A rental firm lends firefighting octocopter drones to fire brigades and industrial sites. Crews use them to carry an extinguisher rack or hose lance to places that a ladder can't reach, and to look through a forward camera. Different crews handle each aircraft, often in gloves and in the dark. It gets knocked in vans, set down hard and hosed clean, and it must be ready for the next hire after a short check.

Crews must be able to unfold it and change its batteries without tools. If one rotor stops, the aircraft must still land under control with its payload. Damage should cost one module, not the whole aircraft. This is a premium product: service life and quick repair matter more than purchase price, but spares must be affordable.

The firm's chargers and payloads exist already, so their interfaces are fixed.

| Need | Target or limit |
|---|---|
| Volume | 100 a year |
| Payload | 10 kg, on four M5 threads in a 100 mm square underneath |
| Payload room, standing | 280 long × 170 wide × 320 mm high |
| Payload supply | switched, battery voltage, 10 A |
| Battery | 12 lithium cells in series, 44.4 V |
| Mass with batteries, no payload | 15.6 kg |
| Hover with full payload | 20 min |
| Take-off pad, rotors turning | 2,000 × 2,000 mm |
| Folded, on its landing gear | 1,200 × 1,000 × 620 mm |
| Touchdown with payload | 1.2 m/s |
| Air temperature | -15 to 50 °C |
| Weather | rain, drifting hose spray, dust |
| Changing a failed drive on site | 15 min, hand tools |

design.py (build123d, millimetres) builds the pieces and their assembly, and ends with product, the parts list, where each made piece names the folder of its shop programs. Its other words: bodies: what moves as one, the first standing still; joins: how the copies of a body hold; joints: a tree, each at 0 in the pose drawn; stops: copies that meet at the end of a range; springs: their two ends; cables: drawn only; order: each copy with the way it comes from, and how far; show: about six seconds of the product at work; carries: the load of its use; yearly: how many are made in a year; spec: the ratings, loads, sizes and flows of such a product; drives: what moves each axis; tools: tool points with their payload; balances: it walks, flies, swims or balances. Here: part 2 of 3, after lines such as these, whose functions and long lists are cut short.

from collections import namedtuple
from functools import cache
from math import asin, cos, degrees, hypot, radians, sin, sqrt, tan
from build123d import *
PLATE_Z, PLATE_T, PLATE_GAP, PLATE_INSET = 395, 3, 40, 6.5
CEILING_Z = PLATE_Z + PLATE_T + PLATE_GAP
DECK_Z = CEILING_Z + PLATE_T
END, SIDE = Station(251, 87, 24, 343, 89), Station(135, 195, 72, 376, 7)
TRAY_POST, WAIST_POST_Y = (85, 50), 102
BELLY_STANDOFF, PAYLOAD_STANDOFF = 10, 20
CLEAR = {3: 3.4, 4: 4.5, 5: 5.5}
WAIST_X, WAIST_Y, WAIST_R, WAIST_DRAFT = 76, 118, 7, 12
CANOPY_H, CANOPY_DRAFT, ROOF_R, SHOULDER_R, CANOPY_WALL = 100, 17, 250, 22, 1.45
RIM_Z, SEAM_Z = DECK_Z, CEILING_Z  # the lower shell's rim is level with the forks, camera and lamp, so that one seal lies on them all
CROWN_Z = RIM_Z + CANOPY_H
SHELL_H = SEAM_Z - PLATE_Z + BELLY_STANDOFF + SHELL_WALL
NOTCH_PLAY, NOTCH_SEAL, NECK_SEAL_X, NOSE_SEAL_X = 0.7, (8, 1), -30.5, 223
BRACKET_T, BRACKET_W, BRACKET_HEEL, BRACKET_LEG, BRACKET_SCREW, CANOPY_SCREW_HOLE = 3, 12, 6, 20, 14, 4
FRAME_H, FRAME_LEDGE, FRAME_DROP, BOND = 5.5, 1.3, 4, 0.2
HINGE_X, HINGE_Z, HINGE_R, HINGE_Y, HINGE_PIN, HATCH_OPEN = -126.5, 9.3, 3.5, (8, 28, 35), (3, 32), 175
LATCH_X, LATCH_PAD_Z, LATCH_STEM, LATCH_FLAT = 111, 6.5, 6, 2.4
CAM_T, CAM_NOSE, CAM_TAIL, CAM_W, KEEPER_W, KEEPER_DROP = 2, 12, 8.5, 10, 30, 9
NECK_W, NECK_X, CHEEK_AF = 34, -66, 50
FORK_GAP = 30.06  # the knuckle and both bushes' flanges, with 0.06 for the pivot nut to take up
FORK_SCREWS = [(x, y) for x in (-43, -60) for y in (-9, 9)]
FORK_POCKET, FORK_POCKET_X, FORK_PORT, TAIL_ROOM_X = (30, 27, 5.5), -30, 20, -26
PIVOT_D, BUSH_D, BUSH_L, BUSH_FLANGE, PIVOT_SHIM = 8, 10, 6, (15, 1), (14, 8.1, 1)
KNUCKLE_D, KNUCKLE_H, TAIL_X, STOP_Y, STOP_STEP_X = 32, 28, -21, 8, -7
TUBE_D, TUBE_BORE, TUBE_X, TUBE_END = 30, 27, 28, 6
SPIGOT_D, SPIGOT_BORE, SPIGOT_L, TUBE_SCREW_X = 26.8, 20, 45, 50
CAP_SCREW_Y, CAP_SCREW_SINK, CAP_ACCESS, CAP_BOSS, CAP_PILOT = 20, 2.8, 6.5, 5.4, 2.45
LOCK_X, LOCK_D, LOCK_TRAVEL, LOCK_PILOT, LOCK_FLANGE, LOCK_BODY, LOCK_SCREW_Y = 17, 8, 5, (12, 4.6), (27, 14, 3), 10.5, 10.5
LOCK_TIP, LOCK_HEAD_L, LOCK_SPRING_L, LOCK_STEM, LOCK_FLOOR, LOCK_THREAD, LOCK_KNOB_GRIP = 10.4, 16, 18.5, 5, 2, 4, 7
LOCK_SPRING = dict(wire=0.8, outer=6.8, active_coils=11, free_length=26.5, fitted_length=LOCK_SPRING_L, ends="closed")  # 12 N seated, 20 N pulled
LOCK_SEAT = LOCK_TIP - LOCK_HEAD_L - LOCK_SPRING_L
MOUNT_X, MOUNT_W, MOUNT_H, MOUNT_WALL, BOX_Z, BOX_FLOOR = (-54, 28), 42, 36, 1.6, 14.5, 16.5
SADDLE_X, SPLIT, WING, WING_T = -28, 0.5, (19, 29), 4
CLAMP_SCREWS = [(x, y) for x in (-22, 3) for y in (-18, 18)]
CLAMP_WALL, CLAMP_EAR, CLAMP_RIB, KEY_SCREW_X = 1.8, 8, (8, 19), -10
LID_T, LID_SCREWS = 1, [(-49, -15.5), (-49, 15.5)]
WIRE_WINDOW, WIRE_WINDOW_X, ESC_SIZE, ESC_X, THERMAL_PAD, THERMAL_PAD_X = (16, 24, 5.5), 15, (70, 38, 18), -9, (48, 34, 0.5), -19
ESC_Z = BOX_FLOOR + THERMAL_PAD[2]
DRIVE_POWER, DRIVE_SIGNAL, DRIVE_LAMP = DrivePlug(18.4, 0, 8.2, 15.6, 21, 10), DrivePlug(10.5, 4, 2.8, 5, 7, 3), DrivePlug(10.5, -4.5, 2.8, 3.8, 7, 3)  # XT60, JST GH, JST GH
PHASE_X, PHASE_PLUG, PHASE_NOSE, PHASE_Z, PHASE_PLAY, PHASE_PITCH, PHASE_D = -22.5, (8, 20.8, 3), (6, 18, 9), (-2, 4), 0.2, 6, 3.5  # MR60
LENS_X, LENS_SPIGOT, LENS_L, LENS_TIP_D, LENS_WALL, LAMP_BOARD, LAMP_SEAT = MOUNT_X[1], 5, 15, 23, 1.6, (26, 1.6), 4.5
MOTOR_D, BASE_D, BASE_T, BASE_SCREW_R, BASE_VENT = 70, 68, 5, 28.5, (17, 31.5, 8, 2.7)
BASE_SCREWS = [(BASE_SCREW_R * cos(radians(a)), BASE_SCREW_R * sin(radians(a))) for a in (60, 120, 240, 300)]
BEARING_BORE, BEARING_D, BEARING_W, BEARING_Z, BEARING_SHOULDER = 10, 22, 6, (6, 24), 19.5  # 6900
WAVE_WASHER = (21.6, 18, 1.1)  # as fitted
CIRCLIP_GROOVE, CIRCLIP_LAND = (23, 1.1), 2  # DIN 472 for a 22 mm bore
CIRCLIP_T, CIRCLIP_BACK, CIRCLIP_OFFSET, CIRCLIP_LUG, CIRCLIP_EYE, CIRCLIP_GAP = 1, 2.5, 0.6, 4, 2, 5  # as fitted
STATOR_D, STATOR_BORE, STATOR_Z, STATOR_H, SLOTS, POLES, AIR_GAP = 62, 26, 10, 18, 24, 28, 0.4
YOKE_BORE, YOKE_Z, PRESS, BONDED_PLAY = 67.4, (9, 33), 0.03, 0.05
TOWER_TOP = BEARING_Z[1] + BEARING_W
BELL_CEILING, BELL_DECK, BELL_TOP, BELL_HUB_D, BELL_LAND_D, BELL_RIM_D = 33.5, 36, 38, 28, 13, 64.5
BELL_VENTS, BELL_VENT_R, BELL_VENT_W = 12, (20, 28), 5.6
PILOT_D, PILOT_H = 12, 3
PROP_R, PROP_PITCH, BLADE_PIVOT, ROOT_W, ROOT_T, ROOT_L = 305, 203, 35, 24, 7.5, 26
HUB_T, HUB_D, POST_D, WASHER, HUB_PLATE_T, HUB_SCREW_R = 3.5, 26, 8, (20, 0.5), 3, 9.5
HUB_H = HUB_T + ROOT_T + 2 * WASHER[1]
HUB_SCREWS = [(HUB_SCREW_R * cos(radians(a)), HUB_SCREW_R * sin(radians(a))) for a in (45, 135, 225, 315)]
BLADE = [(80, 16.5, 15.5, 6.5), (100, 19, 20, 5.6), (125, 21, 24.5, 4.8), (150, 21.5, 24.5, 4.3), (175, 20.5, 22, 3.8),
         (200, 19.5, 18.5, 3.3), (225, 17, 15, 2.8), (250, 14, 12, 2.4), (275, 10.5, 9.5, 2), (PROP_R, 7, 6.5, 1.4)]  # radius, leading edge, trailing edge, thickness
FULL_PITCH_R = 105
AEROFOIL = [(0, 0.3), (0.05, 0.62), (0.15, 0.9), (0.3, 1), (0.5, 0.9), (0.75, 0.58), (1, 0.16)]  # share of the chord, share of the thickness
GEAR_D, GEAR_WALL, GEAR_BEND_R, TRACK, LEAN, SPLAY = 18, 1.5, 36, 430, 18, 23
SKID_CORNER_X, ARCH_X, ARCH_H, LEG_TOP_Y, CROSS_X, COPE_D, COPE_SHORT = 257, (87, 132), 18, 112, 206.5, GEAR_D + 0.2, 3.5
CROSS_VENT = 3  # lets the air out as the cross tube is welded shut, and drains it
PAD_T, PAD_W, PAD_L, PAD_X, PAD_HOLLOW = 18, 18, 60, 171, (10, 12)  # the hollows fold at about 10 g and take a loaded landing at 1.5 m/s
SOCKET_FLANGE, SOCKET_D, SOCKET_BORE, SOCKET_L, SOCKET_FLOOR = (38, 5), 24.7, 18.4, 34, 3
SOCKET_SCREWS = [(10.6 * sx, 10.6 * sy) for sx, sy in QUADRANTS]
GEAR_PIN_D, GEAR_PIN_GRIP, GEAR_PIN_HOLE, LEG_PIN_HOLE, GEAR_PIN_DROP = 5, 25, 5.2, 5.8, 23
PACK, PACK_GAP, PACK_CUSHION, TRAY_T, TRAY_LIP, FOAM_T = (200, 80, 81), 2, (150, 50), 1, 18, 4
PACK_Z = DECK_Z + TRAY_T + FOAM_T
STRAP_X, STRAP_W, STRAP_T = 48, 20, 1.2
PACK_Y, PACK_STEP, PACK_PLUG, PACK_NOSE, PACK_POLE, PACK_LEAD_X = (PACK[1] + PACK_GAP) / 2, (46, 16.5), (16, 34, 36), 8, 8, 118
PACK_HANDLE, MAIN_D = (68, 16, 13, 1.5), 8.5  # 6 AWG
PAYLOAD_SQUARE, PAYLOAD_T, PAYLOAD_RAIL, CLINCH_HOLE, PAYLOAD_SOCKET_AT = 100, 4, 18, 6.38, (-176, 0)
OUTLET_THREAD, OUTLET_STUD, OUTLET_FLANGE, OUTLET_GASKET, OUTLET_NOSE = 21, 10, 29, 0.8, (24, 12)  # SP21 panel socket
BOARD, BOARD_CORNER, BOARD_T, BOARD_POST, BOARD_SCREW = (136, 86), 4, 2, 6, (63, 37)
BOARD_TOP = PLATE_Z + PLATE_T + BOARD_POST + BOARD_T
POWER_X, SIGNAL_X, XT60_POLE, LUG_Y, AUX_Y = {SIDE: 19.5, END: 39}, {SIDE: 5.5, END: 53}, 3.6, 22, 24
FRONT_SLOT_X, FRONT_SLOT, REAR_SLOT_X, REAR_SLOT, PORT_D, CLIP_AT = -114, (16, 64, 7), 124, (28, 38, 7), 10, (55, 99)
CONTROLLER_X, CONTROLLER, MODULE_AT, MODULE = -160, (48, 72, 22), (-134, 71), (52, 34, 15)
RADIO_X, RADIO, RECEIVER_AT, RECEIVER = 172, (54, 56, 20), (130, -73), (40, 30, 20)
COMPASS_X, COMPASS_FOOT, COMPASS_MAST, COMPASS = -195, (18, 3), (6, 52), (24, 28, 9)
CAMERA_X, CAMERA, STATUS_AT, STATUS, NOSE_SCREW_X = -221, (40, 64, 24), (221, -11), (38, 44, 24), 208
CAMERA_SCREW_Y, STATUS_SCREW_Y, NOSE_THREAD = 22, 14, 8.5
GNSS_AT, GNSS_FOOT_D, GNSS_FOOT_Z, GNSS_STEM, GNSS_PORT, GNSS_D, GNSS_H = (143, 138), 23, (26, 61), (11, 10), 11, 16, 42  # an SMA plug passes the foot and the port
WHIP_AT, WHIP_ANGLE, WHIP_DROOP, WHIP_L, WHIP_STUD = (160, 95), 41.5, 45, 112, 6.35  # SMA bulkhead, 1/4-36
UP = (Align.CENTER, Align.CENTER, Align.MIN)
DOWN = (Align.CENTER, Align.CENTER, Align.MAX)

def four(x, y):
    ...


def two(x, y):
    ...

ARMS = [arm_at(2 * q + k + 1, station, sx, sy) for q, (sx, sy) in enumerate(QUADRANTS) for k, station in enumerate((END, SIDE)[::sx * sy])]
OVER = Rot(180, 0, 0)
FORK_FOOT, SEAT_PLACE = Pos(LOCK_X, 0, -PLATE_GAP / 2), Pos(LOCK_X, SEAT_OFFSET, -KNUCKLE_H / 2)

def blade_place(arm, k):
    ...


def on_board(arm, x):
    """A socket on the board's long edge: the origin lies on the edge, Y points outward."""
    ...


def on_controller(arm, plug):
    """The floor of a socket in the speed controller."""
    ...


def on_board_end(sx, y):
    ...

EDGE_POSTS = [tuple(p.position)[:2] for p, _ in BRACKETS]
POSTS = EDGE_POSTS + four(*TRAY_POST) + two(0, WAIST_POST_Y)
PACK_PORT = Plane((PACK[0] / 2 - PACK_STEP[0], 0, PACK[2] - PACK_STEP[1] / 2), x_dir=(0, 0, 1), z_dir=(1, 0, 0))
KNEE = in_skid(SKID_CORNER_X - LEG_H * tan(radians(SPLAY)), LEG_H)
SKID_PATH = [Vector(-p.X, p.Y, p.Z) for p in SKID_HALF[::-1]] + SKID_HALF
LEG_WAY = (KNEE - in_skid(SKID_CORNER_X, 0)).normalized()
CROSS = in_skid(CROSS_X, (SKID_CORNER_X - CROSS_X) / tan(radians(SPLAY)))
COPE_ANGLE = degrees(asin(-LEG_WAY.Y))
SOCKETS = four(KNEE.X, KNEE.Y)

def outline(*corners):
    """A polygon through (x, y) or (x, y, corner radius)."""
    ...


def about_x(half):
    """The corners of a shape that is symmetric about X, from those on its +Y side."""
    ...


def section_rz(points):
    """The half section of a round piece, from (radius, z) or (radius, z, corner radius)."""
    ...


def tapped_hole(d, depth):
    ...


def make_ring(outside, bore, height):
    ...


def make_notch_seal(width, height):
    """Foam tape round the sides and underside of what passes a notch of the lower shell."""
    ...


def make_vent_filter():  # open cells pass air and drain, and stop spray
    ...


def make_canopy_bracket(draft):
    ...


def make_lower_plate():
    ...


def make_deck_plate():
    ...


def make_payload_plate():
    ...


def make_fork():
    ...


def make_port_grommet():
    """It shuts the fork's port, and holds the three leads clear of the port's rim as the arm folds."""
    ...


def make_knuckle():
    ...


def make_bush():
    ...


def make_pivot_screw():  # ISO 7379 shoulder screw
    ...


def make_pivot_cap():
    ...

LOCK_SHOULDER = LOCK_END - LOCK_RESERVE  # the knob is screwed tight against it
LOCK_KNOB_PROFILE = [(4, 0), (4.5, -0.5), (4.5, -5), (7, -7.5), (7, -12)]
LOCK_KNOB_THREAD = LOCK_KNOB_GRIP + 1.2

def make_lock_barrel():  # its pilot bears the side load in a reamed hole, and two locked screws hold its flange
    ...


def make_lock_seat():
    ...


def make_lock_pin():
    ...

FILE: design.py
def make_lock_spring():
    return make_ring(LOCK_SPRING["outer"], LOCK_SPRING["outer"] - 2 * LOCK_SPRING["wire"], LOCK_SPRING_L)


def make_lock_knob():
    with BuildPart() as knob:
        revolve(section_rz([(0, 0), *LOCK_KNOB_PROFILE, (0, LOCK_KNOB_PROFILE[-1][1])]), Axis.Z)
        add(tapped_hole(LOCK_THREAD, LOCK_KNOB_THREAD), mode=Mode.SUBTRACT)
    return knob.part


def tube_length(station):
    return station.reach + TUBE_END - TUBE_X


def make_arm_tube(station):
    with BuildPart() as tube:
        with BuildSketch(Plane.YZ.offset(TUBE_X)):
            Circle(TUBE_D / 2)
            Circle(TUBE_BORE / 2, mode=Mode.SUBTRACT)
        extrude(amount=tube_length(station))
        with Locations((TUBE_SCREW_X, 0, 0)):
            Cylinder(CLEAR[3] / 2, TUBE_D, align=DOWN, mode=Mode.SUBTRACT)
        with Locations((station.reach + KEY_SCREW_X, 0, 0)):  # keys the drive, standing or hanging
            Cylinder(1.6, 2 * TUBE_D, mode=Mode.SUBTRACT)
    return tube.part


# ================================================================ Motor mount
def mount_box():
    return outline(*about_x([(MOUNT_X[1], MOUNT_W / 2, 4), (MOUNT_X[0], MOUNT_W / 2, 3)]))


def mount_top():
    w = MOUNT_W / 2
    return outline(*about_x([(MOUNT_X[1], w, 4), (WING[0] - 1, WING[1], 4), (1 - WING[0], WING[1], 4), (-WING[0] - 7, w, 8.5), (MOUNT_X[0], w, 3)]))


def mount_saddle():
    w, slim = MOUNT_W / 2, TUBE_D / 2 + CLAMP_WALL
    return outline(*about_x([(MOUNT_X[1], slim, 1), (16, slim, 8.5), (8, w, 3), (SADDLE_X, w, 2)]))


def mount_pocket():
    w, boss_x, boss_y = MOUNT_W / 2 - MOUNT_WALL, LID_SCREWS[1][0] + 4.5, LID_SCREWS[1][1] - 4.5
    return outline(*about_x([(MOUNT_X[1] - MOUNT_WALL, w, 5.5), (boss_x, w, 5.5), (boss_x, boss_y, 2), (MOUNT_X[0] + MOUNT_WALL, boss_y, 5.5)]))


CLAMP_THREAD, LID_THREAD = 8.5, 6


def make_motor_mount():
    with BuildPart() as mount:
        extrude(Plane.XY.offset(MOUNT_H) * mount_top(), -WING_T)
        extrude(Plane.XY.offset(BOX_Z) * mount_box(), MOUNT_H - WING_T - BOX_Z)
        extrude(Plane.XY.offset(SPLIT) * mount_saddle(), BOX_Z - SPLIT)
        Cylinder(TUBE_D / 2, 200, rotation=(0, 90, 0), mode=Mode.SUBTRACT)
        extrude(Plane.XY.offset(BOX_FLOOR) * mount_pocket(), MOUNT_H, mode=Mode.SUBTRACT)
        with BuildSketch():
            with Locations((WIRE_WINDOW_X, 0)):
                RectangleRounded(*WIRE_WINDOW)
        extrude(amount=MOUNT_H, mode=Mode.SUBTRACT)
        with Locations(*[(x, y, MOUNT_H) for x, y in BASE_SCREWS]):
            Hole(CLEAR[3] / 2)
        with Locations(*[(x, y, MOUNT_H) for x, y in LID_SCREWS]):
            add(tapped_hole(3, LID_THREAD), mode=Mode.SUBTRACT)
        with Locations(*[Pos(x, y, SPLIT) * OVER for x, y in CLAMP_SCREWS]):
            add(tapped_hole(3, CLAMP_THREAD), mode=Mode.SUBTRACT)
    return mount.part


def clamp_section():
    with BuildSketch() as strap:
        Circle(TUBE_D / 2 + CLAMP_WALL)
        Rectangle(MOUNT_W, CLAMP_EAR, align=(Align.CENTER, Align.MAX))
        Rectangle(*CLAMP_RIB, align=(Align.CENTER, Align.MAX))
        Circle(TUBE_D / 2, mode=Mode.SUBTRACT)
        with Locations((0, -SPLIT)):
            Rectangle(2 * MOUNT_W, TUBE_D, align=(Align.CENTER, Align.MIN), mode=Mode.SUBTRACT)
    return strap.sketch


def make_tube_clamp():
    with BuildPart() as clamp:
        extrude(Plane.YZ.offset(SADDLE_X) * clamp_section(), MOUNT_X[1] - SADDLE_X, dir=(1, 0, 0))
        with Locations(*CLAMP_SCREWS):
            Hole(CLEAR[3] / 2)
        with Locations((KEY_SCREW_X, 0)):
            Hole(1.5)
    return clamp.part


def phase_port(play):
    with BuildSketch() as port:
        with Locations((PHASE_X, 0)):
            RectangleRounded(PHASE_PLUG[0] + 2 * play, PHASE_PLUG[1] + 2 * play, PHASE_PLUG[2] + play)
    return port.sketch


def lid_sketch():
    with BuildSketch() as lid:
        add(mount_top())
        with Locations(*BASE_SCREWS, *LID_SCREWS):
            Circle(CLEAR[3] / 2, mode=Mode.SUBTRACT)
        add(phase_port(2 * PHASE_PLAY), mode=Mode.SUBTRACT)
    return lid.sketch


def make_mount_lid():
    with BuildPart() as lid:
        extrude(lid_sketch(), LID_T)
    return lid.part


def make_thermal_pad():
    with BuildPart() as pad:
        with BuildSketch():
            RectangleRounded(*THERMAL_PAD[:2], 4)
        extrude(amount=THERMAL_PAD[2])
    return pad.part


def make_speed_controller():
    """Its heat spreader is its underside and lies on the mount, which stands in the propeller's wash: 13 W in loaded hover warm it by about 20 K."""
    with BuildPart() as esc:
        with BuildSketch():
            RectangleRounded(*ESC_SIZE[:2], 5.5)
        extrude(amount=ESC_SIZE[2])
        chamfer(esc.faces().sort_by(Axis.Z)[-1].edges(), 0.6)
        for plug in (DRIVE_POWER, DRIVE_SIGNAL, DRIVE_LAMP):
            extrude(Pos(plug.x - ESC_X, plug.y) * keyed(plug.thick - PLUG_GRIP, plug.wide - PLUG_GRIP), plug.sunk, mode=Mode.SUBTRACT)
        extrude(Pos(PHASE_X - ESC_X, 0, ESC_SIZE[2]) * keyed(PHASE_NOSE[0] - PLUG_GRIP, PHASE_NOSE[1] - PLUG_GRIP), -PHASE_NOSE[2] - 1, mode=Mode.SUBTRACT)
    return esc.part


def make_drive_plug(plug):
    with BuildPart() as body:
        extrude(keyed(plug.thick, plug.wide), -plug.length)
    return body.part


def make_phase_plug():  # bedded in silicone in the motor base, it enters the speed controller as the motor is set down
    with BuildPart() as plug:
        extrude(Pos(0, 0, PHASE_Z[0]) * phase_port(0), PHASE_Z[1] - PHASE_Z[0])
        extrude(Pos(PHASE_X, 0, PHASE_Z[0]) * keyed(*PHASE_NOSE[:2]), -PHASE_NOSE[2])
    return plug.part


LENS_R = TUBE_D / 2 - 0.05
LENS_OUTSIDE = [(LENS_R - 0.1, -LENS_SPIGOT), (LENS_R, 0), (LENS_R + 0.5, 0), (LENS_R + 0.48, 0.8, 0.5), (LENS_R - 0.3, 2, 2), (LENS_TIP_D / 2 + 0.8, LENS_L, 3.5), (0, LENS_L)]
LENS_INSIDE = [(0, LENS_L - LENS_WALL), (LENS_TIP_D / 2 - 0.5, LENS_L - LENS_WALL, 2), (LAMP_BOARD[0] / 2 - 0.6, LAMP_SEAT), (LAMP_BOARD[0] / 2 + 0.1, LAMP_SEAT), (LENS_R - LENS_WALL + 0.2, -LENS_SPIGOT)]


def make_tip_lens():
    with BuildPart() as lens:
        revolve(section_rz(LENS_OUTSIDE + LENS_INSIDE), Axis.Z)
    return lens.part


def make_tip_lamp():
    with BuildPart() as lamp:
        Cylinder(LAMP_BOARD[0] / 2, LAMP_BOARD[1], align=DOWN)
        with PolarLocations(6, 3):
            Box(5, 5, 1.6, align=UP)
    return lamp.part


def make_strobe():
    with BuildPart() as strobe:
        Box(16, 27, 11, align=UP)
        fillet(strobe.edges().filter_by(Axis.Z), 2)
        chamfer(strobe.faces().sort_by(Axis.Z)[-1].edges(), 1)
    return strobe.part


# ================================================================ Motor
# The lower bearing is pressed in with retaining compound and takes the thrust: on its shoulder in a standing drive, on its circlip in a hanging one.
# The upper one slides, and a wave washer under its outer ring preloads both with twice the thrust of loaded hover, which works against it in a hanging drive.
TOWER_R, SEAT_R, SLIDING_R, WAVE_Z = (STATOR_BORE - BONDED_PLAY) / 2, BEARING_D / 2 - 0.005, BEARING_D / 2 + 0.005, BEARING_Z[1] - WAVE_WASHER[2]  # K7 and H7
BASE_OUTSIDE = [(TOWER_R - 0.5, TOWER_TOP), (TOWER_R, TOWER_TOP - 1), (TOWER_R, STATOR_Z), (15, STATOR_Z), (15, BASE_T), (BASE_D / 2 - 0.5, BASE_T), (BASE_D / 2, BASE_T - 0.5), (BASE_D / 2, 0)]
UPPER_SEAT = [(SLIDING_R + 0.3, TOWER_TOP), (SLIDING_R, TOWER_TOP - 0.3), (SLIDING_R, WAVE_Z), (BEARING_SHOULDER / 2, WAVE_Z)]
GROOVE_Z = BEARING_Z[0] - CIRCLIP_GROOVE[1]
LOWER_SEAT = [(SEAT_R + 0.8, 0), (SEAT_R + 0.3, 0.5), (SEAT_R + 0.3, GROOVE_Z - CIRCLIP_LAND - 0.8), (SEAT_R, GROOVE_Z - CIRCLIP_LAND), (SEAT_R, BEARING_Z[0] + BEARING_W), (BEARING_SHOULDER / 2, BEARING_Z[0] + BEARING_W)]


def base_vents():
    """They lighten and drain the base. The motor's cooling air enters under the magnet ring and leaves by the bell."""
    inner, outer, spoke, corner = BASE_VENT
    with BuildSketch() as vents:
        Circle(outer)
        Circle(inner, mode=Mode.SUBTRACT)
        with PolarLocations(BASE_D / 4, 6):
            Rectangle(BASE_D / 2, spoke, mode=Mode.SUBTRACT)
        add([face for face in vents.faces() if face.center().X < -inner], mode=Mode.SUBTRACT)  # the phase plug lies there
        fillet(vents.vertices(), corner)
    return vents.sketch


def make_motor_base():
    with BuildPart() as base:
        revolve(section_rz(BASE_OUTSIDE + LOWER_SEAT + UPPER_SEAT[::-1]), Axis.Z)
        with Locations((0, 0, GROOVE_Z)):
            Cylinder(CIRCLIP_GROOVE[0] / 2, CIRCLIP_GROOVE[1], align=UP, mode=Mode.SUBTRACT)
        extrude(base_vents(), BASE_T, mode=Mode.SUBTRACT)
        extrude(phase_port(PHASE_PLAY), BASE_T, mode=Mode.SUBTRACT)
        with Locations(*[(x, y, BASE_T) for x, y in BASE_SCREWS]):
            Hole(1.5)
    return base.part


def make_bearing_circlip():
    r = CIRCLIP_GROOVE[0] / 2
    eye_r, eye_y = r - CIRCLIP_LUG / 2, (CIRCLIP_GAP + CIRCLIP_LUG) / 2
    with BuildPart() as circlip:
        with BuildSketch():
            Circle(r)
            Circle(r - CIRCLIP_LUG, mode=Mode.SUBTRACT)
            with BuildSketch(mode=Mode.SUBTRACT):  # the ring tapers toward its lugs
                with Locations((CIRCLIP_OFFSET, 0)):
                    Circle(r - CIRCLIP_BACK + CIRCLIP_OFFSET)
                Rectangle(r, CIRCLIP_GAP + 2 * CIRCLIP_LUG, align=(Align.MIN, Align.CENTER), mode=Mode.SUBTRACT)
            Rectangle(2 * r, CIRCLIP_GAP, align=(Align.MIN, Align.CENTER), mode=Mode.SUBTRACT)
            with Locations(*two(sqrt(eye_r ** 2 - eye_y ** 2), eye_y)):
                Circle(CIRCLIP_EYE / 2, mode=Mode.SUBTRACT)
        extrude(amount=CIRCLIP_T)
    return circlip.part


def make_stator():
    with BuildPart() as stator:
        with BuildSketch(Plane.XY.offset(STATOR_Z)):
            Circle(STATOR_D / 2)
            Circle(STATOR_D / 2 - 1.2, mode=Mode.SUBTRACT)
            with PolarLocations(STATOR_D / 2, SLOTS, 180 / SLOTS):
                Rectangle(5, 1.6, mode=Mode.SUBTRACT)
            with PolarLocations(23.5, SLOTS):
                Rectangle(13.6, 2.6)
            Circle(17.5)
            Circle(STATOR_BORE / 2, mode=Mode.SUBTRACT)
        extrude(amount=STATOR_H)
        with BuildPart(mode=Mode.PRIVATE) as coil:
            with BuildSketch(Plane.YZ.offset(19)):
                SlotOverall(STATOR_H + 6, 4.6, rotation=90)
            with BuildSketch(Plane.YZ.offset(29)):
                SlotOverall(STATOR_H + 8, 7, rotation=90)
            loft()
        with Locations((0, 0, STATOR_Z + STATOR_H / 2)):
            with PolarLocations(0, SLOTS):
                add(coil.part)
    return stator.part


def make_magnet_ring():
    with BuildPart() as ring:
        with BuildSketch(Plane.XY.offset(YOKE_Z[0])):
            Circle(MOTOR_D / 2)
            Circle(YOKE_BORE / 2, mode=Mode.SUBTRACT)
        extrude(amount=YOKE_Z[1] - YOKE_Z[0])
        with BuildSketch(Plane.XY.offset(STATOR_Z)):
            with PolarLocations(STATOR_D / 2 + AIR_GAP + 1.3, POLES):
                Rectangle(2.6, 5.8)
        extrude(amount=STATOR_H)
    return ring.part


BELL_SPIGOT_R = (YOKE_BORE - BONDED_PLAY) / 2
BELL_UNDER = [(BELL_SPIGOT_R - 0.4, TOWER_TOP), (BELL_SPIGOT_R, TOWER_TOP + 0.7), (BELL_SPIGOT_R, YOKE_Z[1]), (MOTOR_D / 2, YOKE_Z[1]), (MOTOR_D / 2, BELL_DECK - 1.2)]
BELL_OVER = [(BELL_HUB_D / 2, BELL_TOP), (BELL_HUB_D / 2 + 2, BELL_DECK), (MOTOR_D / 2 - 1.2, BELL_DECK), BELL_UNDER[-1]]


def bell_vents():
    with BuildSketch() as vents:
        with PolarLocations(sum(BELL_VENT_R) / 2, BELL_VENTS, 180 / BELL_VENTS):
            SlotCenterToCenter(BELL_VENT_R[1] - BELL_VENT_R[0], BELL_VENT_W)
    return vents.sketch


def make_motor_bell():
    bore = BEARING_BORE / 2
    inside = [(bore + 0.3, BELL_TOP), (bore, BELL_TOP - 0.3), (bore, TOWER_TOP), (BELL_LAND_D / 2, TOWER_TOP), (BELL_LAND_D / 2, TOWER_TOP + 1), (BELL_HUB_D / 2, TOWER_TOP + 1),
              (BELL_HUB_D / 2, BELL_CEILING), (BELL_RIM_D / 2, BELL_CEILING), (BELL_RIM_D / 2, TOWER_TOP)]
    with BuildPart() as bell:
        revolve(section_rz(inside + BELL_UNDER + BELL_OVER[-2::-1]), Axis.Z)
        extrude(bell_vents(), BELL_TOP, mode=Mode.SUBTRACT)
        with Locations(*[(x, y, BELL_TOP) for x, y in HUB_SCREWS]):
            Hole(1.5)
    return bell.part


SHAFT_END, SHAFT_THREAD = BEARING_Z[0] + 0.6, 10
JOURNAL_R, SHAFT_PRESS_R = BEARING_BORE / 2 - 0.003, (BEARING_BORE + PRESS) / 2
SHAFT_PROFILE = [(JOURNAL_R - 0.5, SHAFT_END), (JOURNAL_R, SHAFT_END + 0.5), (JOURNAL_R, TOWER_TOP), (SHAFT_PRESS_R, TOWER_TOP), (SHAFT_PRESS_R, BELL_TOP),
                 (PILOT_D / 2 - 0.02, BELL_TOP), (PILOT_D / 2 - 0.02, BELL_TOP + PILOT_H - 0.5), (PILOT_D / 2 - 0.5, BELL_TOP + PILOT_H)]


def make_motor_shaft():
    with BuildPart() as shaft:
        revolve(section_rz([(0, SHAFT_END), *SHAFT_PROFILE, (0, BELL_TOP + PILOT_H)]), Axis.Z)
        with Locations(Pos(0, 0, SHAFT_END) * OVER):
            add(tapped_hole(4, SHAFT_THREAD), mode=Mode.SUBTRACT)
    return shaft.part


BEARING_SPACER = (BELL_LAND_D, BEARING_BORE + 0.2, BEARING_Z[1] - BEARING_Z[0] - BEARING_W)


def make_bearing_spacer():
    return make_ring(*BEARING_SPACER)


# ================================================================ Propeller
def hub_bar():
    with BuildSketch() as bar:
        SlotCenterToCenter(2 * BLADE_PIVOT, ROOT_W - 2)
        Circle(HUB_D / 2)
        fillet(bar.vertices().filter_by(lambda v: abs(v.X) < HUB_D / 2 and abs(v.Y) > 1), 8)
    return bar.sketch


# The posts run on through the hub plate, so that a blade's 1.8 kN is borne at both ends. They end short, and their screws set the blades' friction.
POST_R, POST_H = POST_D / 2 - 0.05, HUB_H + HUB_PLATE_T - 0.4


def make_propeller_hub():
    with BuildPart() as hub:
        extrude(hub_bar(), HUB_T)
        Cylinder(HUB_D / 2, HUB_H, align=UP)
        with Locations((BLADE_PIVOT, 0), (-BLADE_PIVOT, 0)):
            Cylinder(POST_R, POST_H, align=UP)
            Hole(2)
        Hole(PILOT_D / 2)
        with Locations(*HUB_SCREWS):
            Hole(CLEAR[3] / 2)
    return hub.part


def hub_plate_sketch(post_hole):
    with BuildSketch() as plate:
        add(hub_bar())
        Circle(4, mode=Mode.SUBTRACT)
        with Locations(*HUB_SCREWS):
            Circle(CLEAR[3] / 2, mode=Mode.SUBTRACT)
        with Locations((BLADE_PIVOT, 0), (-BLADE_PIVOT, 0)):
            Circle(post_hole / 2, mode=Mode.SUBTRACT)
    return plate.sketch


def make_hub_plate():
    with BuildPart() as plate:
        extrude(hub_plate_sketch(POST_D), HUB_PLATE_T)
    return plate.part


def blade_section(radius, lead, trail, thick, hand, root=False):
    """A cambered section whose leading edge rises by the propeller's pitch; at the root, a plain rectangle."""
    blend = min((radius - BLADE_PIVOT - ROOT_L) / (FULL_PITCH_R - BLADE_PIVOT - ROOT_L), 1)
    slope, chord = blend * PROP_PITCH / (6.283 * radius), lead + trail
    skins = [[Vector(radius - BLADE_PIVOT, hand * (lead - u * chord), (lead - u * chord) * slope + blend * 0.12 * chord * u * (1 - u) + side * thick / 2 * (1 if root else t))
              for u, t in AEROFOIL] for side in (1, -1)]
    upper, lower = (Edge.make_spline(points, parameters=[u for u, _ in AEROFOIL]) for points in skins)
    return Wire([upper, Edge.make_line(skins[0][-1], skins[1][-1]), lower, Edge.make_line(skins[1][0], skins[0][0])])


def make_blade(hand):
    """hand 1 turns anticlockwise seen from above, -1 clockwise."""
    sections = [blade_section(BLADE_PIVOT + ROOT_L, ROOT_W / 2, ROOT_W / 2, ROOT_T, hand, root=True)] + [blade_section(*row, hand) for row in BLADE]
    with BuildPart() as blade:
        with BuildSketch():
            Circle(ROOT_W / 2)
            Rectangle(ROOT_L, ROOT_W, align=(Align.MIN, Align.CENTER))
            Circle(POST_D / 2 + 0.1, mode=Mode.SUBTRACT)
        extrude(amount=ROOT_T / 2, both=True)
        add(Solid.make_loft(sections))
    return blade.part


# ================================================================ Landing gear
def make_skid():
    with BuildPart() as skid:
        with BuildLine() as path:
            FilletPolyline(*SKID_PATH, radius=GEAR_BEND_R)
        with BuildSketch(Plane(SKID_PATH[0])):
            Circle(GEAR_D / 2)
            Circle(GEAR_D / 2 - GEAR_WALL, mode=Mode.SUBTRACT)
        sweep(path=path.wire())
        with Locations(*[(x, KNEE.Y, PLATE_Z - GEAR_PIN_DROP) for x in (KNEE.X, -KNEE.X)]):
            Cylinder(LEG_PIN_HOLE / 2, 2 * GEAR_D, rotation=(90, 0, 0), mode=Mode.SUBTRACT)
    return skid.part


def cope_place(side):
    """On the leg's axis at one end of a cross tube, Z up the leg."""
    return Pos(side * CROSS.Y, 0, 0) * Rot(0, -side * COPE_ANGLE, 0)


def make_cross_tube():
    with BuildPart() as tube:
        with BuildSketch(Plane.YZ):
            Circle(GEAR_D / 2)
            Circle(GEAR_D / 2 - GEAR_WALL, mode=Mode.SUBTRACT)
        extrude(amount=CROSS.Y + GEAR_D, both=True)
        for side in (1, -1):
            with Locations(cope_place(side)):
                Cylinder(COPE_D / 2, 60, mode=Mode.SUBTRACT)
                with Locations((side * (30 - COPE_SHORT), 0, 0)):
                    Box(60, 60, 60, mode=Mode.SUBTRACT)
        Cylinder(CROSS_VENT / 2, GEAR_D, align=DOWN, mode=Mode.SUBTRACT)
    return tube.part


def pad_section():
    with BuildSketch() as pad:
        with Locations((0, -GEAR_D / 2 - PAD_T)):
            Rectangle(PAD_W, PAD_T + 5, align=(Align.CENTER, Align.MIN))
        chamfer(pad.vertices().group_by(Axis.Y)[0], 1.5)
        Circle(GEAR_D / 2 + 0.05, mode=Mode.SUBTRACT)
        with Locations((0, -GEAR_D / 4)):
            Rectangle(2 * GEAR_D, GEAR_D, align=(Align.CENTER, Align.MIN), mode=Mode.SUBTRACT)
        with Locations((0, -(GEAR_D + PAD_T) / 2)):
            RectangleRounded(*PAD_HOLLOW, 4, mode=Mode.SUBTRACT)
    return pad.sketch


def make_foot_pad():
    with BuildPart() as pad:
        extrude(Plane.YZ * pad_section(), PAD_L / 2, both=True)
    return pad.part


SOCKET_OUTSIDE = [(SOCKET_D / 2 - 0.5, -SOCKET_L), (SOCKET_D / 2, 0.5 - SOCKET_L), (SOCKET_D / 2, -SOCKET_FLANGE[1] - 0.5), (SOCKET_D / 2 + 0.5, -SOCKET_FLANGE[1]),
                  (SOCKET_FLANGE[0] / 2 - 0.5, -SOCKET_FLANGE[1]), (SOCKET_FLANGE[0] / 2, 0.5 - SOCKET_FLANGE[1]), (SOCKET_FLANGE[0] / 2, 0)]
SOCKET_INSIDE = [(SOCKET_BORE / 2 + 0.8, -SOCKET_L), (SOCKET_BORE / 2, 1.5 - SOCKET_L), (SOCKET_BORE / 2, -SOCKET_FLOOR), (7, -SOCKET_FLOOR), (7, 0)]


def make_gear_socket():
    with BuildPart() as socket:
        revolve(section_rz(SOCKET_OUTSIDE + SOCKET_INSIDE[::-1]), Axis.Z)
        with Locations(*SOCKET_SCREWS):
            Hole(2)
        with Locations((0, 0, -GEAR_PIN_DROP)):
            Cylinder(GEAR_PIN_HOLE / 2, 2 * SOCKET_D, rotation=(90, 0, 0), mode=Mode.SUBTRACT)
    return socket.part


def make_gear_pin():
    r, grip = GEAR_PIN_D / 2 - 0.03, GEAR_PIN_GRIP
    with BuildPart() as pin:
        revolve(section_rz([(0, 20), (2.5, 20), (2.5, 16), (8, 16), (8, 13), (4.5, 10), (4.5, 3), (5.5, 2), (5.5, 0), (r, 0), (r, -grip - 5), (r - 0.8, -grip - 6), (0, -grip - 6)]), Axis.Z)
        with Locations(*[(0, s * (r - 0.7), -grip - 0.7) for s in (1, -1)]):  # locking balls
            Sphere(1)
    return pin.part

# ================================================================ Battery, board, plugs and avionics
def make_battery_pack():
    with BuildPart() as pack:
        Box(*PACK, align=UP)
        fillet(pack.edges(), 5)
        with Locations((-PACK[0] / 2, 0, PACK[2] - 20)):  # balance socket
            Box(8, 20, 6, mode=Mode.SUBTRACT)
        with Locations((PACK[0] / 2, 0, PACK[2])):  # its plug lies in this step, where a hand reaches it through the hatch
            Box(2 * PACK_STEP[0], 2 * PACK[1], 2 * PACK_STEP[1], mode=Mode.SUBTRACT)
        extrude(PACK_PORT * keyed(PACK_PLUG[0] - 3 + PLUG_GRIP, PACK_PLUG[1] - 3 + PLUG_GRIP), PACK_NOSE)
        length, width, high, thick = PACK_HANDLE
        with BuildSketch(Plane.XZ):  # webbing handle, between the straps
            with Locations((0, PACK[2])):
                RectangleRounded(length, 2 * high, 10)
                RectangleRounded(length - 2 * thick, 2 * (high - thick), 10 - thick, mode=Mode.SUBTRACT)
        extrude(amount=width / 2, both=True)
    return pack.part


def make_pack_cushion():
    with BuildPart() as cushion:
        Box(PACK_CUSHION[0], PACK_GAP, PACK_CUSHION[1])
    return cushion.part


def make_battery_strap():
    wide, high = 2 * PACK[1] + PACK_GAP, PACK_Z + PACK[2] - CEILING_Z
    loop = lambda t: outline((wide / 2 + t, -t, 0.1 + t), (wide / 2 + t, high + t, 5 + t), (-wide / 2 - t, high + t, 5 + t), (-wide / 2 - t, -t, 0.1 + t))
    with BuildPart() as strap:
        extrude(Plane.YZ * loop(STRAP_T), STRAP_W / 2, both=True)
        extrude(Plane.YZ * loop(0), STRAP_W, both=True, mode=Mode.SUBTRACT)
    return strap.part


PLUG_GRIP = 0.05


def keyed(a, b):
    """A plug's section, with two corners cut so that it goes in one way only."""
    cut = min(a, b) / 4
    return outline((a / 2, -b / 2), (a / 2, b / 2 - cut), (a / 2 - cut, b / 2), (cut - a / 2, b / 2), (-a / 2, b / 2 - cut), (-a / 2, -b / 2))


def make_pack_plug():
    with BuildPart() as plug:
        with BuildSketch():
            RectangleRounded(*PACK_PLUG[:2], 2)
        extrude(amount=PACK_PLUG[2])
        extrude(keyed(PACK_PLUG[0] - 3, PACK_PLUG[1] - 3), PACK_NOSE, mode=Mode.SUBTRACT)
        with Locations(*[(s * PACK_PLUG[0] / 2, 0, z) for s in (1, -1) for z in (14, 18, 22)]):
            Box(1.2, 22, 2, mode=Mode.SUBTRACT)
    return plug.part


XT60, XT30 = (15.6, 8.2, 10, 7.5, 21), (10.2, 5.2, 9, 6, 14)  # width, height, body on the board, nose, plug
GH3, GH14 = (7, 4.2, 4.6, 3), (20.7, 4.2, 4.6, 3)  # width, height, depth, plug beyond the edge
GH_SETBACK, XT30_POLE = 1, 2.5
XT60_PINS, XT30_PINS = (8, 2.7), (7, 1.9)  # from the board's edge, hole


def plug_plane(height):
    return Plane((0, 0, height / 2), x_dir=(0, 0, 1), z_dir=(0, 1, 0))


def make_power_socket(size):
    wide, high, body, nose, _ = size
    with BuildPart() as socket:
        Box(wide, body, high, align=(Align.CENTER, Align.MAX, Align.MIN))
        extrude(plug_plane(high) * keyed(high - 1.8 + PLUG_GRIP, wide - 1.8 + PLUG_GRIP), nose)
    return socket.part


def make_power_plug(size):
    wide, high, _, nose, length = size
    with BuildPart() as plug:
        extrude(plug_plane(high) * keyed(high, wide), length)
        extrude(plug_plane(high) * keyed(high - 1.8, wide - 1.8), nose, mode=Mode.SUBTRACT)
    return plug.part


def make_signal_socket(size):
    wide, high, deep, _ = size
    with BuildPart() as socket:
        with Locations((0, -GH_SETBACK, high / 2)):
            Box(wide, deep, high, align=(Align.CENTER, Align.MAX, Align.CENTER))
            extrude(plug_plane(high).offset(-GH_SETBACK) * keyed(high - 1.4, wide - 2), -3, mode=Mode.SUBTRACT)
    return socket.part


def make_signal_plug(size):
    wide, high, _, beyond = size
    with BuildPart() as plug:
        extrude(plug_plane(high).offset(-GH_SETBACK - 3) * keyed(high - 1.4 + PLUG_GRIP, wide - 2 + PLUG_GRIP), GH_SETBACK + 3 + beyond)
    return plug.part


LUG = (12, 20, 10)  # tongue's width and length, barrel
LUG_PINS, LUG_HOLE = [(x, y - 1 - LUG[1] / 2) for x in (0, -4, 4) for y in (0, -4, 4)], 1.8


def make_battery_lug():
    with BuildPart() as lug:
        with Locations((0, -1, 0)):
            Box(LUG[0], LUG[1], 1.5, align=(Align.CENTER, Align.MAX, Align.MIN))
        with Locations((0, -5, LUG[2] / 2 + 0.3)):
            Cylinder(LUG[2] / 2, 12, rotation=(90, 0, 0))
        with Locations(*LUG_PINS):
            Box(1.1, 1.1, BOARD_T + 1, align=DOWN)
    return lug.part


# Each arm's fuse lies behind the sockets, under a window of the battery tray
FUSE, FUSE_BODY, FUSE_PITCH, FUSE_X, FUSE_Y = (41, 10, 1), (18, 12, 8), 30, 26, (13.5, 26.5)
FUSE_POST, FUSE_PINS = (8, 8, 8), [(x, y) for x in (-3, 3) for y in (-3, 3)]
FUSES = [at for y in FUSE_Y for at in four(FUSE_X, y)]
FUSE_POSTS = [(x + s * FUSE_PITCH / 2, y) for x, y in FUSES for s in (1, -1)]


def make_fuse_post():
    with BuildPart() as post:
        Box(*FUSE_POST, align=UP)
        Hole(2.5)
        with Locations(*FUSE_PINS):
            Box(1.1, 1.1, BOARD_T + 1, align=DOWN)
    return post.part


def make_arm_fuse():
    with BuildPart() as fuse:
        Box(*FUSE, align=UP)
        with Locations((0, 0, FUSE[2] / 2)):
            Box(*FUSE_BODY)
        with Locations((FUSE_PITCH / 2, 0), (-FUSE_PITCH / 2, 0)):
            Hole(CLEAR[5] / 2)
    return fuse.part


def make_power_board():
    with BuildPart() as board:
        with BuildSketch():
            RectangleRounded(*BOARD, BOARD_CORNER)
            with Locations(*four(*BOARD_SCREW)):
                Circle(1.6, mode=Mode.SUBTRACT)
        extrude(amount=BOARD_T)
        for places, pole, (setback, d) in (([on_board(a, POWER_X[a.station]) for a in ARMS] + [on_board_end(-1, -AUX_Y)], XT60_POLE, XT60_PINS), ([on_board_end(-1, AUX_Y)], XT30_POLE, XT30_PINS)):
            with Locations(*[Pos(0, 0, BOARD_T - BOARD_TOP) * place * Pos(s * pole, -setback) for place in places for s in (1, -1)]):
                Hole(d / 2)
        with Locations(*[Pos(0, 0, BOARD_T - BOARD_TOP) * on_board_end(1, s * LUG_Y) * Pos(pin) for s in (1, -1) for pin in LUG_PINS], *[Pos(x + u, y + v, BOARD_T) for x, y in FUSE_POSTS for u, v in FUSE_PINS]):
            Hole(LUG_HOLE / 2)
    return board.part


def module(size, corner=3):
    """A cased unit, with the seam of its lid."""
    with BuildPart() as case:
        with BuildSketch():
            RectangleRounded(*size[:2], corner)
        extrude(amount=size[2])
        chamfer(case.faces().sort_by(Axis.Z)[-1].edges(), 1)
        with BuildSketch(Plane.XY.offset(2)):
            Rectangle(size[0] + 2, size[1] + 2)
            RectangleRounded(size[0] - 0.8, size[1] - 0.8, corner - 0.4, mode=Mode.SUBTRACT)
        extrude(amount=0.6, mode=Mode.SUBTRACT)
    return case.part


def make_flight_controller():
    with BuildPart() as unit:
        add(module(CONTROLLER))
        with Locations(*[(-CONTROLLER[0] / 2, y, 11) for y in (-24, -8, 8, 24)]):  # spare ports
            Box(8, 11, 5, mode=Mode.SUBTRACT)
    return unit.part


def make_controller_pad():
    with BuildPart() as pad:
        Box(CONTROLLER[0] - 6, CONTROLLER[1] - 6, FOAM_T, align=UP)
    return pad.part


def make_power_module():
    with BuildPart() as unit:
        add(module(MODULE))
        with Locations((0, 0, MODULE[2])):
            with GridLocations(4.5, 0, 10, 1):
                Box(2.5, MODULE[1] + 2, 3, align=DOWN, mode=Mode.SUBTRACT)
    return unit.part


def make_bus_hub():
    with BuildPart() as unit:
        add(module(MODULE))
        with Locations(*[(-MODULE[0] / 2, y, 8) for y in (-7, 7)]):
            Box(8, 10, 5, mode=Mode.SUBTRACT)
    return unit.part


def make_radio():
    with BuildPart() as unit:
        add(module(RADIO))
        with BuildSketch(Plane.XY.offset(RADIO[2])):  # grille of its fan
            Circle(17)
            Circle(6, mode=Mode.SUBTRACT)
            with PolarLocations(11, 6):
                Rectangle(14, 2, mode=Mode.SUBTRACT)
        extrude(amount=-6, mode=Mode.SUBTRACT)
        with Locations((RADIO[0] / 2, 0, 11)):
            with GridLocations(0, 5, 1, 8):
                Box(6, 2.5, 9, mode=Mode.SUBTRACT)
    return unit.part


def make_compass():  # at the nose, 300 from the battery leads and above the arms' pairs
    with BuildPart() as compass:
        Cylinder(COMPASS_FOOT[0] / 2, COMPASS_FOOT[1], align=UP)
        Cylinder(COMPASS_MAST[0] / 2, COMPASS_MAST[1], align=UP)
        with Locations(((COMPASS[0] - COMPASS_MAST[0]) / 2 - 1, 0, COMPASS_MAST[1])):
            add(module(COMPASS))
    return compass.part


def make_camera():
    with BuildPart() as camera:
        Box(*CAMERA, align=DOWN)
        fillet(camera.edges().filter_by(Axis.X), 2)
        with BuildSketch(Plane.YZ.offset(-CAMERA[0] / 2)):
            with Locations((0, -CAMERA[2] / 2)):
                Circle(5.5)
        extrude(amount=-5)
        with Locations(*[(-CAMERA[0] / 2, y, -CAMERA[2] / 2) for y in (-20, 20)]):  # search lights
            Cylinder(7.5, 3, rotation=(0, 90, 0), mode=Mode.SUBTRACT)
        with Locations((-CAMERA[0] / 2 - 5, 0, -CAMERA[2] / 2)):
            Cylinder(4, 2, rotation=(0, 90, 0), mode=Mode.SUBTRACT)
        with Locations(*two(-NOSE_SCREW_X - CAMERA_X, CAMERA_SCREW_Y)):
            Hole(1.5, NOSE_THREAD)
    return camera.part


def make_status_lamp():
    with BuildPart() as lamp:
        Box(*STATUS, align=DOWN)
        fillet(lamp.edges().filter_by(Axis.X), 2)
        chamfer(lamp.faces().sort_by(Axis.X)[-1].edges(), 1.5)
        with BuildSketch(Plane.YZ.offset(STATUS[0] / 2 - 11)):  # seam of its diffuser
            with Locations((0, -STATUS[2] / 2)):
                Rectangle(STATUS[1] + 2, STATUS[2] + 2)
                RectangleRounded(STATUS[1] - 2, STATUS[2] - 2, 1, mode=Mode.SUBTRACT)
        extrude(amount=1.5, mode=Mode.SUBTRACT)
        with Locations(*two(NOSE_SCREW_X - STATUS_AT[0], STATUS_SCREW_Y)):
            Hole(1.5, NOSE_THREAD)
    return lamp.part


def make_gnss_antenna():
    with BuildPart() as antenna:
        Cone(GNSS_D / 2, GNSS_D / 2 - 1, GNSS_H, align=UP)
        fillet(antenna.edges().sort_by(Axis.Z)[-1], 4)
        Cylinder(GNSS_STEM[0] / 2, GNSS_STEM[1], align=DOWN)
    return antenna.part


WHIP_KNEE, WHIP_STUD_L = 14, 7


def make_whip_antenna():
    with BuildPart() as whip:
        Cylinder(WHIP_STUD / 2, WHIP_STUD_L, align=UP)
        Cylinder(4.5, WHIP_KNEE, align=DOWN)
        with Locations(Pos(0, 0, -WHIP_KNEE) * Rot(0, 90 + WHIP_DROOP, 0)):
            Sphere(5)
            Cone(3.5, 2, 25, align=UP)
            Cylinder(1.9, WHIP_L, align=UP)
    return whip.part


def make_payload_socket():
    with BuildPart() as socket:
        Cylinder(OUTLET_FLANGE / 2, 2.5, align=DOWN)
        Cylinder(OUTLET_NOSE[0] / 2, OUTLET_NOSE[1], align=DOWN)
        Cylinder(OUTLET_THREAD / 2, OUTLET_STUD, align=UP)
        extrude(Plane.XY.offset(-OUTLET_NOSE[1]) * keyed(15, 16), 9, mode=Mode.SUBTRACT)
    return socket.part


def make_socket_cap():
    with BuildPart() as cap:
        Cylinder(OUTLET_NOSE[0] / 2 + 1.5, 2, align=DOWN)
        add(make_ring(OUTLET_NOSE[0] + 3, OUTLET_NOSE[0] - 0.8, 7))
        with Locations((0, OUTLET_NOSE[0] / 2, 0)):  # pull tab
            Box(8, 14, 2, align=DOWN)
    return cap.part


def make_edge_guard(length, width, corner):
    """A rubber channel round an opening in a frame plate."""
    grown = lambda by: Circle(corner + by) if length == 2 * corner else RectangleRounded(length + 2 * by, width + 2 * by, corner + by)
    with BuildPart() as guard:
        for z, by, high in ((-1.5, 1.5, 1.5), (0, 0, PLATE_T), (PLATE_T, 1.5, 1.5)):
            with BuildSketch(Plane.XY.offset(z)):
                grown(by)
            extrude(amount=high)
        with BuildSketch():
            grown(-1.5)
        extrude(amount=2 * PLATE_T, both=True, mode=Mode.SUBTRACT)
    return guard.part


CLIP_H = 6


def make_cable_clip():
    with BuildPart() as clip:
        Box(14, 12, 1.5, align=UP)
        Box(7, 7, CLIP_H + 3.5, align=UP)
        with Locations((0, 0, CLIP_H)):
            Cylinder(2.2, 8, rotation=(0, 90, 0), mode=Mode.SUBTRACT)
            Box(8, 1.5, 5, align=UP, mode=Mode.SUBTRACT)
    return clip.part


# ================================================================ Standard parts
HEADS = {("ISO4762", 3): (5.5, 3, 2.5), ("ISO7380", 3): (5.7, 1.65, 2), ("ISO7380", 4): (7.6, 2.2, 2.5), ("ISO7380", 5): (9.5, 2.75, 3), ("TAPPING", 2.9): (5.5, 2.4, 2)}  # diameter, height, key


@cache
def make_screw(standard, d, length):
    across, high, key = HEADS[standard, d]
    r, tip = across / 2, (0.8 * d, 0.1 * d) if standard == "TAPPING" else (0.12 * d, 0.38 * d)
    head = [(r, 0.9 * high), (r - 0.25, high)] if standard == "ISO4762" else [(r, 0.15 * high), (0.9 * r, 0.45 * high), (0.7 * r, 0.75 * high), (0.45 * r, high)]
    with BuildPart() as screw:
        revolve(section_rz([(0, -length), (tip[1], -length), (d / 2, tip[0] - length), (d / 2, 0), (r, 0), *head, (0, high)]), Axis.Z)
        with BuildSketch(Plane.XY.offset(high)):
            RegularPolygon(key / 2, 6, major_radius=False)
        extrude(amount=-0.55 * high, mode=Mode.SUBTRACT)
    return screw.part


@cache
def make_nut(d, across, high, collar=0):
    with BuildPart() as nut:
        with BuildSketch():
            RegularPolygon(across / 2, 6, major_radius=False)
        extrude(amount=high)
        if collar:
            Cylinder(0.47 * across, high + collar, align=UP)
        Hole(d / 2)
    return nut.part


def make_standoff(length, thread, stud=0, d=4):
    """A hexagon from z = 0 down; a stud on top, or a second tapped hole."""
    with BuildPart() as standoff:
        with BuildSketch():
            RegularPolygon({3: 5.5, 4: 7}[d] / 2, 6, major_radius=False)
        extrude(amount=-length)
        with Locations((0, 0, -length)):
            Cylinder(d / 2, thread, align=UP, mode=Mode.SUBTRACT)
        Cylinder(d / 2, stud or thread, align=UP if stud else DOWN, mode=Mode.ADD if stud else Mode.SUBTRACT)
    return standoff.part


def make_clinch_nut():
    with BuildPart() as nut:
        Cylinder(4.35, 2, align=UP)
        Cylinder(CLINCH_HOLE / 2 + 0.04, 0.9, align=DOWN)  # its serrated shank bites into the plate
        Hole(2.5)
    return nut.part


def make_hinge_pin():
    with BuildPart() as pin:
        Cylinder(HINGE_PIN[0] / 2, HINGE_PIN[1], align=UP)
        chamfer(pin.edges().filter_by(GeomType.CIRCLE), 0.3)
    return pin.part


CROWN = Pos(0, 0, CROWN_Z)
LATCH = CROWN * Pos(LATCH_X, 0, 0)
CAM_Z = -KEEPER_DROP - CAM_T
BELLY_Z = SEAM_Z - SHELL_H
PAYLOAD_Z = PLATE_Z - PAYLOAD_STANDOFF - PAYLOAD_T
FLOOR_Z = PLATE_Z + PLATE_T
TIP = Pos(LENS_X, 0, 0) * Rot(0, 90, 0)
STANDING, HANGING = [a for a in ARMS if not a.hangs], [a for a in ARMS if a.hangs]

if __name__ == "__main__":
    m3x5, m3x6, m3x8, m3x10, m4x8, m4x10, m4x12 = (make_screw("ISO7380", d, length) for d, length in ((3, 5), (3, 6), (3, 8), (3, 10), (4, 8), (4, 10), (4, 12)))
    cap3x10, cap3x16, cap3x20 = (make_screw("ISO4762", 3, length) for length in (10, 16, 20))
    tapping, spacer, belly_standoff, payload_standoff = make_screw("TAPPING", 2.9, 8), make_standoff(PLATE_GAP, 12), make_standoff(BELLY_STANDOFF, 7, 8), make_standoff(PAYLOAD_STANDOFF, 10, 8)
    fork, knuckle, bush, pivot_screw, pivot_cap = make_fork(), make_knuckle(), make_bush(), make_pivot_screw(), make_pivot_cap()
    barrel, lock_pin, lock_spring, lock_knob, lock_seat = make_lock_barrel(), make_lock_pin(), make_lock_spring(), make_lock_knob(), make_lock_seat()
    port_grommet, neck_seal, vent_filter, thermal_pad, phase_plug = make_port_grommet(), make_notch_seal(NECK_W, PLATE_GAP), make_vent_filter(), make_thermal_pad(), make_phase_plug()
    drive_plug, throttle_plug, lamp_plug = (make_drive_plug(plug) for plug in (DRIVE_POWER, DRIVE_SIGNAL, DRIVE_LAMP))
    short_tube, long_tube, mount, clamp, lid, esc = make_arm_tube(END), make_arm_tube(SIDE), make_motor_mount(), make_tube_clamp(), make_mount_lid(), make_speed_controller()
    lens, lamp, base, stator, magnets, bell, shaft = make_tip_lens(), make_tip_lamp(), make_motor_base(), make_stator(), make_magnet_ring(), make_motor_bell(), make_motor_shaft()
    wave_washer, inner_ring, outer_ring, circlip = make_ring(*WAVE_WASHER), make_ring(13.8, BEARING_BORE, BEARING_W), make_ring(BEARING_D, 14, BEARING_W), make_bearing_circlip()
    hub, hub_plate, blade_ccw, blade_cw, blade_washer = make_propeller_hub(), make_hub_plate(), make_blade(1), make_blade(-1), make_ring(WASHER[0], POST_D + 0.2, WASHER[1])
    skid, cross_tube, foot_pad, gear_socket, gear_pin = make_skid(), make_cross_tube(), make_foot_pad(), make_gear_socket(), make_gear_pin()
    lobe_bracket, diagonal_bracket = make_canopy_bracket(WAIST_DRAFT), make_canopy_bracket(CANOPY_DRAFT)
    pack, strap, pack_plug, lug, plate_grommet = make_battery_pack(), make_battery_strap(), make_pack_plug(), make_battery_lug(), make_edge_guard(PORT_D, PORT_D, PORT_D / 2)
    large_washer, board_standoff = make_ring(12, 4.3, 1), make_standoff(BOARD_POST, 5, 8, 3)
    fuse_post, arm_fuse, m5x8 = make_fuse_post(), make_arm_fuse(), make_screw("ISO7380", 5, 8)
    arm_socket, arm_plug, aux_socket, aux_plug = make_power_socket(XT60), make_power_plug(XT60), make_power_socket(XT30), make_power_plug(XT30)
    signal_socket, signal_plug, gnss, whip, clip, clinch, hinge_pin = make_signal_socket(GH3), make_signal_plug(GH3), make_gnss_antenna(), make_whip_antenna(), make_cable_clip(), make_clinch_nut(), make_hinge_pin()

    assembly = Compound(children=[
        Pos(0, 0, PLATE_Z) * make_lower_plate(),  # Lower plate-1
        Pos(0, 0, CEILING_Z) * make_deck_plate(),  # Deck plate-1
        *[Pos(x, y, CEILING_Z) * spacer for x, y in POSTS],  # Spacer
        *[Pos(x, y, DECK_Z + t) * m4x12 for (x, y), t in zip(POSTS, [BRACKET_T] * 8 + [TRAY_T] * 4 + [0] * 2)] + [Pos(x, y, PLATE_Z) * OVER * m4x12 for x, y in POSTS[-2:]],  # Spacer screw, thread lock
        *[Pos(x, y, PLATE_Z) * belly_standoff for x, y in EDGE_POSTS],  # Shell standoff
        *[Pos(x, y, PLATE_Z) * payload_standoff for x, y in four(*TRAY_POST)],  # Payload standoff
        Pos(0, 0, PAYLOAD_Z) * make_payload_plate(),  # Payload plate-1
        *[Pos(x, y, PAYLOAD_Z + PAYLOAD_T) * clinch for x, y in four(PAYLOAD_SQUARE / 2, PAYLOAD_SQUARE / 2)],  # Payload nut
        *[Pos(x, y, PAYLOAD_Z) * OVER * m4x10 for x, y in four(*TRAY_POST)],  # Payload screw, thread lock

        *[a.root * fork for a in ARMS],  # Fork
        *[a.root * side * Pos(x, y, PLATE_GAP / 2 + PLATE_T) * m4x10 for side in (OVER, Pos()) for a in ARMS for x, y in FORK_SCREWS],  # Fork screw, thread lock
        *[a.root * knuckle for a in ARMS],  # Knuckle
        *[a.root * SEAT_PLACE * lock_seat for a in ARMS],  # Lock seat
        *[a.root * Pos(FORK_POCKET_X, 0, 0) * Rot(0, 90, 0) * port_grommet for a in ARMS],  # Port grommet
        *[a.root * Pos(NECK_SEAL_X, 0, PLATE_GAP / 2) * neck_seal for a in ARMS],  # Neck seal
        *[a.root * side * Pos(0, 0, KNUCKLE_H / 2) * bush for a in ARMS for side in (Pos(), OVER)],  # Pivot bush
        *[a.root * Pos(0, 0, PLATE_GAP / 2) * pivot_screw for a in ARMS],  # Pivot screw
        *[a.root * OVER * Pos(0, 0, PLATE_GAP / 2) * make_ring(*PIVOT_SHIM) for a in ARMS],  # Pivot shim
        *[a.root * OVER * Pos(0, 0, PLATE_GAP / 2 + PIVOT_SHIM[2]) * make_ring(12, 6.4, 1.6) for a in ARMS],  # Pivot washer
        *[a.root * OVER * Pos(0, 0, PLATE_GAP / 2 + PIVOT_SHIM[2] + 1.6) * make_nut(6, 10, 5.2, 1.8) for a in ARMS],  # Pivot nut
        *[a.root * Pos(0, 0, PLATE_GAP / 2) * pivot_cap for a in ARMS],  # Pivot cap
        *[a.root * Pos(x, y, FORK_GAP / 2 + CAP_SCREW_SINK) * OVER * tapping for a in ARMS for x, y in two(0, CAP_SCREW_Y)],  # Cap screw
        *[a.root * FORK_FOOT * barrel for a in ARMS],  # Lock barrel
        *[a.root * FORK_FOOT * Pos(x, y, -LOCK_FLANGE[2]) * OVER * m3x8 for a in ARMS for x, y in two(0, LOCK_SCREW_Y)],  # Lock screw, thread lock
        *[a.root * FORK_FOOT * lock_pin for a in ARMS],  # Lock pin
        *[a.root * FORK_FOOT * Pos(0, 0, LOCK_SEAT) * lock_spring for a in ARMS],  # Lock spring
        *[a.root * FORK_FOOT * Pos(0, 0, LOCK_SHOULDER) * lock_knob for a in ARMS],  # Lock knob
        *[a.root * short_tube for a in ARMS if a.station is END],  # Short arm tube
        *[a.root * long_tube for a in ARMS if a.station is SIDE],  # Long arm tube
        *[a.root * Pos(TUBE_SCREW_X, 0, -TUBE_D / 2) * OVER * m3x5 for a in ARMS],  # Tube screw, thread lock

        *[a.drive * mount for a in ARMS],  # Motor mount
        *[a.drive * clamp for a in ARMS],  # Tube clamp
        *[a.drive * Pos(x, y, -CLAMP_EAR) * OVER * cap3x16 for a in ARMS for x, y in CLAMP_SCREWS],  # Clamp screw, thread lock
        *[a.drive * Pos(KEY_SCREW_X, 0, -CLAMP_RIB[1]) * OVER * m3x6 for a in ARMS],  # Key screw, thread lock
        *[a.drive * Pos(THERMAL_PAD_X, 0, BOX_FLOOR) * thermal_pad for a in ARMS],  # Thermal pad
        *[a.drive * Pos(ESC_X, 0, ESC_Z) * esc for a in ARMS],  # Speed controller
        *[on_controller(a, DRIVE_POWER) * drive_plug for a in ARMS],  # Drive plug
        *[on_controller(a, DRIVE_SIGNAL) * throttle_plug for a in ARMS],  # Throttle plug
        *[on_controller(a, DRIVE_LAMP) * lamp_plug for a in ARMS],  # Lamp plug
        *[a.drive * Pos(0, 0, MOUNT_H) * lid for a in ARMS],  # Mount lid
        *[a.motor * Pos(x, y, 0) * m3x6 for a in ARMS for x, y in LID_SCREWS],  # Lid screw, thread lock
        *[a.drive * TIP * lens for a in ARMS],  # Tip lens
        *[a.drive * TIP * Pos(0, 0, LAMP_SEAT) * lamp for a in ARMS],  # Tip lamp
        ARMS[1].drive * TIP * Pos(0, 0, LENS_L + BOND / 2) * make_strobe(),  # Strobe-1

        *[a.motor * base for a in ARMS],  # Motor base
        *[a.drive * Pos(x, y, MOUNT_H - WING_T) * OVER * cap3x10 for a in ARMS for x, y in BASE_SCREWS],  # Motor screw, thread lock
        *[a.motor * stator for a in ARMS],  # Stator
        *[a.motor * phase_plug for a in ARMS],  # Phase plug
        *[a.motor * Pos(0, 0, WAVE_Z) * wave_washer for a in ARMS],  # Wave washer
        *[a.motor * Pos(0, 0, z) * outer_ring for a in ARMS for z in BEARING_Z],  # Bearing outer ring
        *[a.rotor * Pos(0, 0, z) * inner_ring for a in ARMS for z in BEARING_Z],  # Bearing inner ring
        *[a.motor * Pos(0, 0, BEARING_Z[0] - CIRCLIP_T) * circlip for a in ARMS],  # Bearing circlip
        *[a.rotor * Pos(0, 0, BEARING_Z[0] + BEARING_W) * make_bearing_spacer() for a in ARMS],  # Bearing spacer
        *[a.rotor * shaft for a in ARMS],  # Motor shaft
        *[a.rotor * Pos(0, 0, BEARING_Z[0] - 1) * large_washer for a in ARMS],  # Shaft washer
        *[a.rotor * Pos(0, 0, BEARING_Z[0] - 1) * OVER * m4x10 for a in ARMS],  # Shaft screw, thread lock
        *[a.rotor * bell for a in ARMS],  # Motor bell
        *[a.rotor * magnets for a in ARMS],  # Magnet ring

        *[a.hub * hub for a in ARMS],  # Propeller hub
        *[a.hub * Pos(s * BLADE_PIVOT, 0, z) * blade_washer for a in ARMS for z in (HUB_T, HUB_H - WASHER[1]) for s in (1, -1)],  # Friction washer
        *[blade_place(a, k) * blade_cw for a in HANGING for k in (0, 1)],  # Propeller blade CW
        *[blade_place(a, k) * blade_ccw for a in STANDING for k in (0, 1)],  # Propeller blade CCW
        *[a.hub * Pos(0, 0, HUB_H) * hub_plate for a in ARMS],  # Hub plate
        *[a.hub * Pos(s * BLADE_PIVOT, 0, HUB_H + HUB_PLATE_T) * large_washer for a in ARMS for s in (1, -1)],  # Post washer
        *[a.hub * Pos(s * BLADE_PIVOT, 0, HUB_H + HUB_PLATE_T + 1) * m4x10 for a in ARMS for s in (1, -1)],  # Post screw, thread lock
        *[a.hub * Pos(x, y, HUB_H + HUB_PLATE_T) * cap3x20 for a in ARMS for x, y in HUB_SCREWS],  # Hub screw, thread lock

        *[Rot(0, 0, turn) * skid for turn in (0, 180)],  # Skid
        *[Plane((s * CROSS_X, 0, CROSS.Z), x_dir=(0, 1, 0), z_dir=(s * LEG_WAY.X, 0, LEG_WAY.Z)).location * cross_tube for s in (1, -1)],  # Cross tube
        *[Pos(x, y, PAD_T + GEAR_D / 2) * foot_pad for x, y in four(PAD_X, TRACK / 2)],  # Foot pad
        *[Pos(x, y, PLATE_Z) * gear_socket for x, y in SOCKETS],  # Gear socket
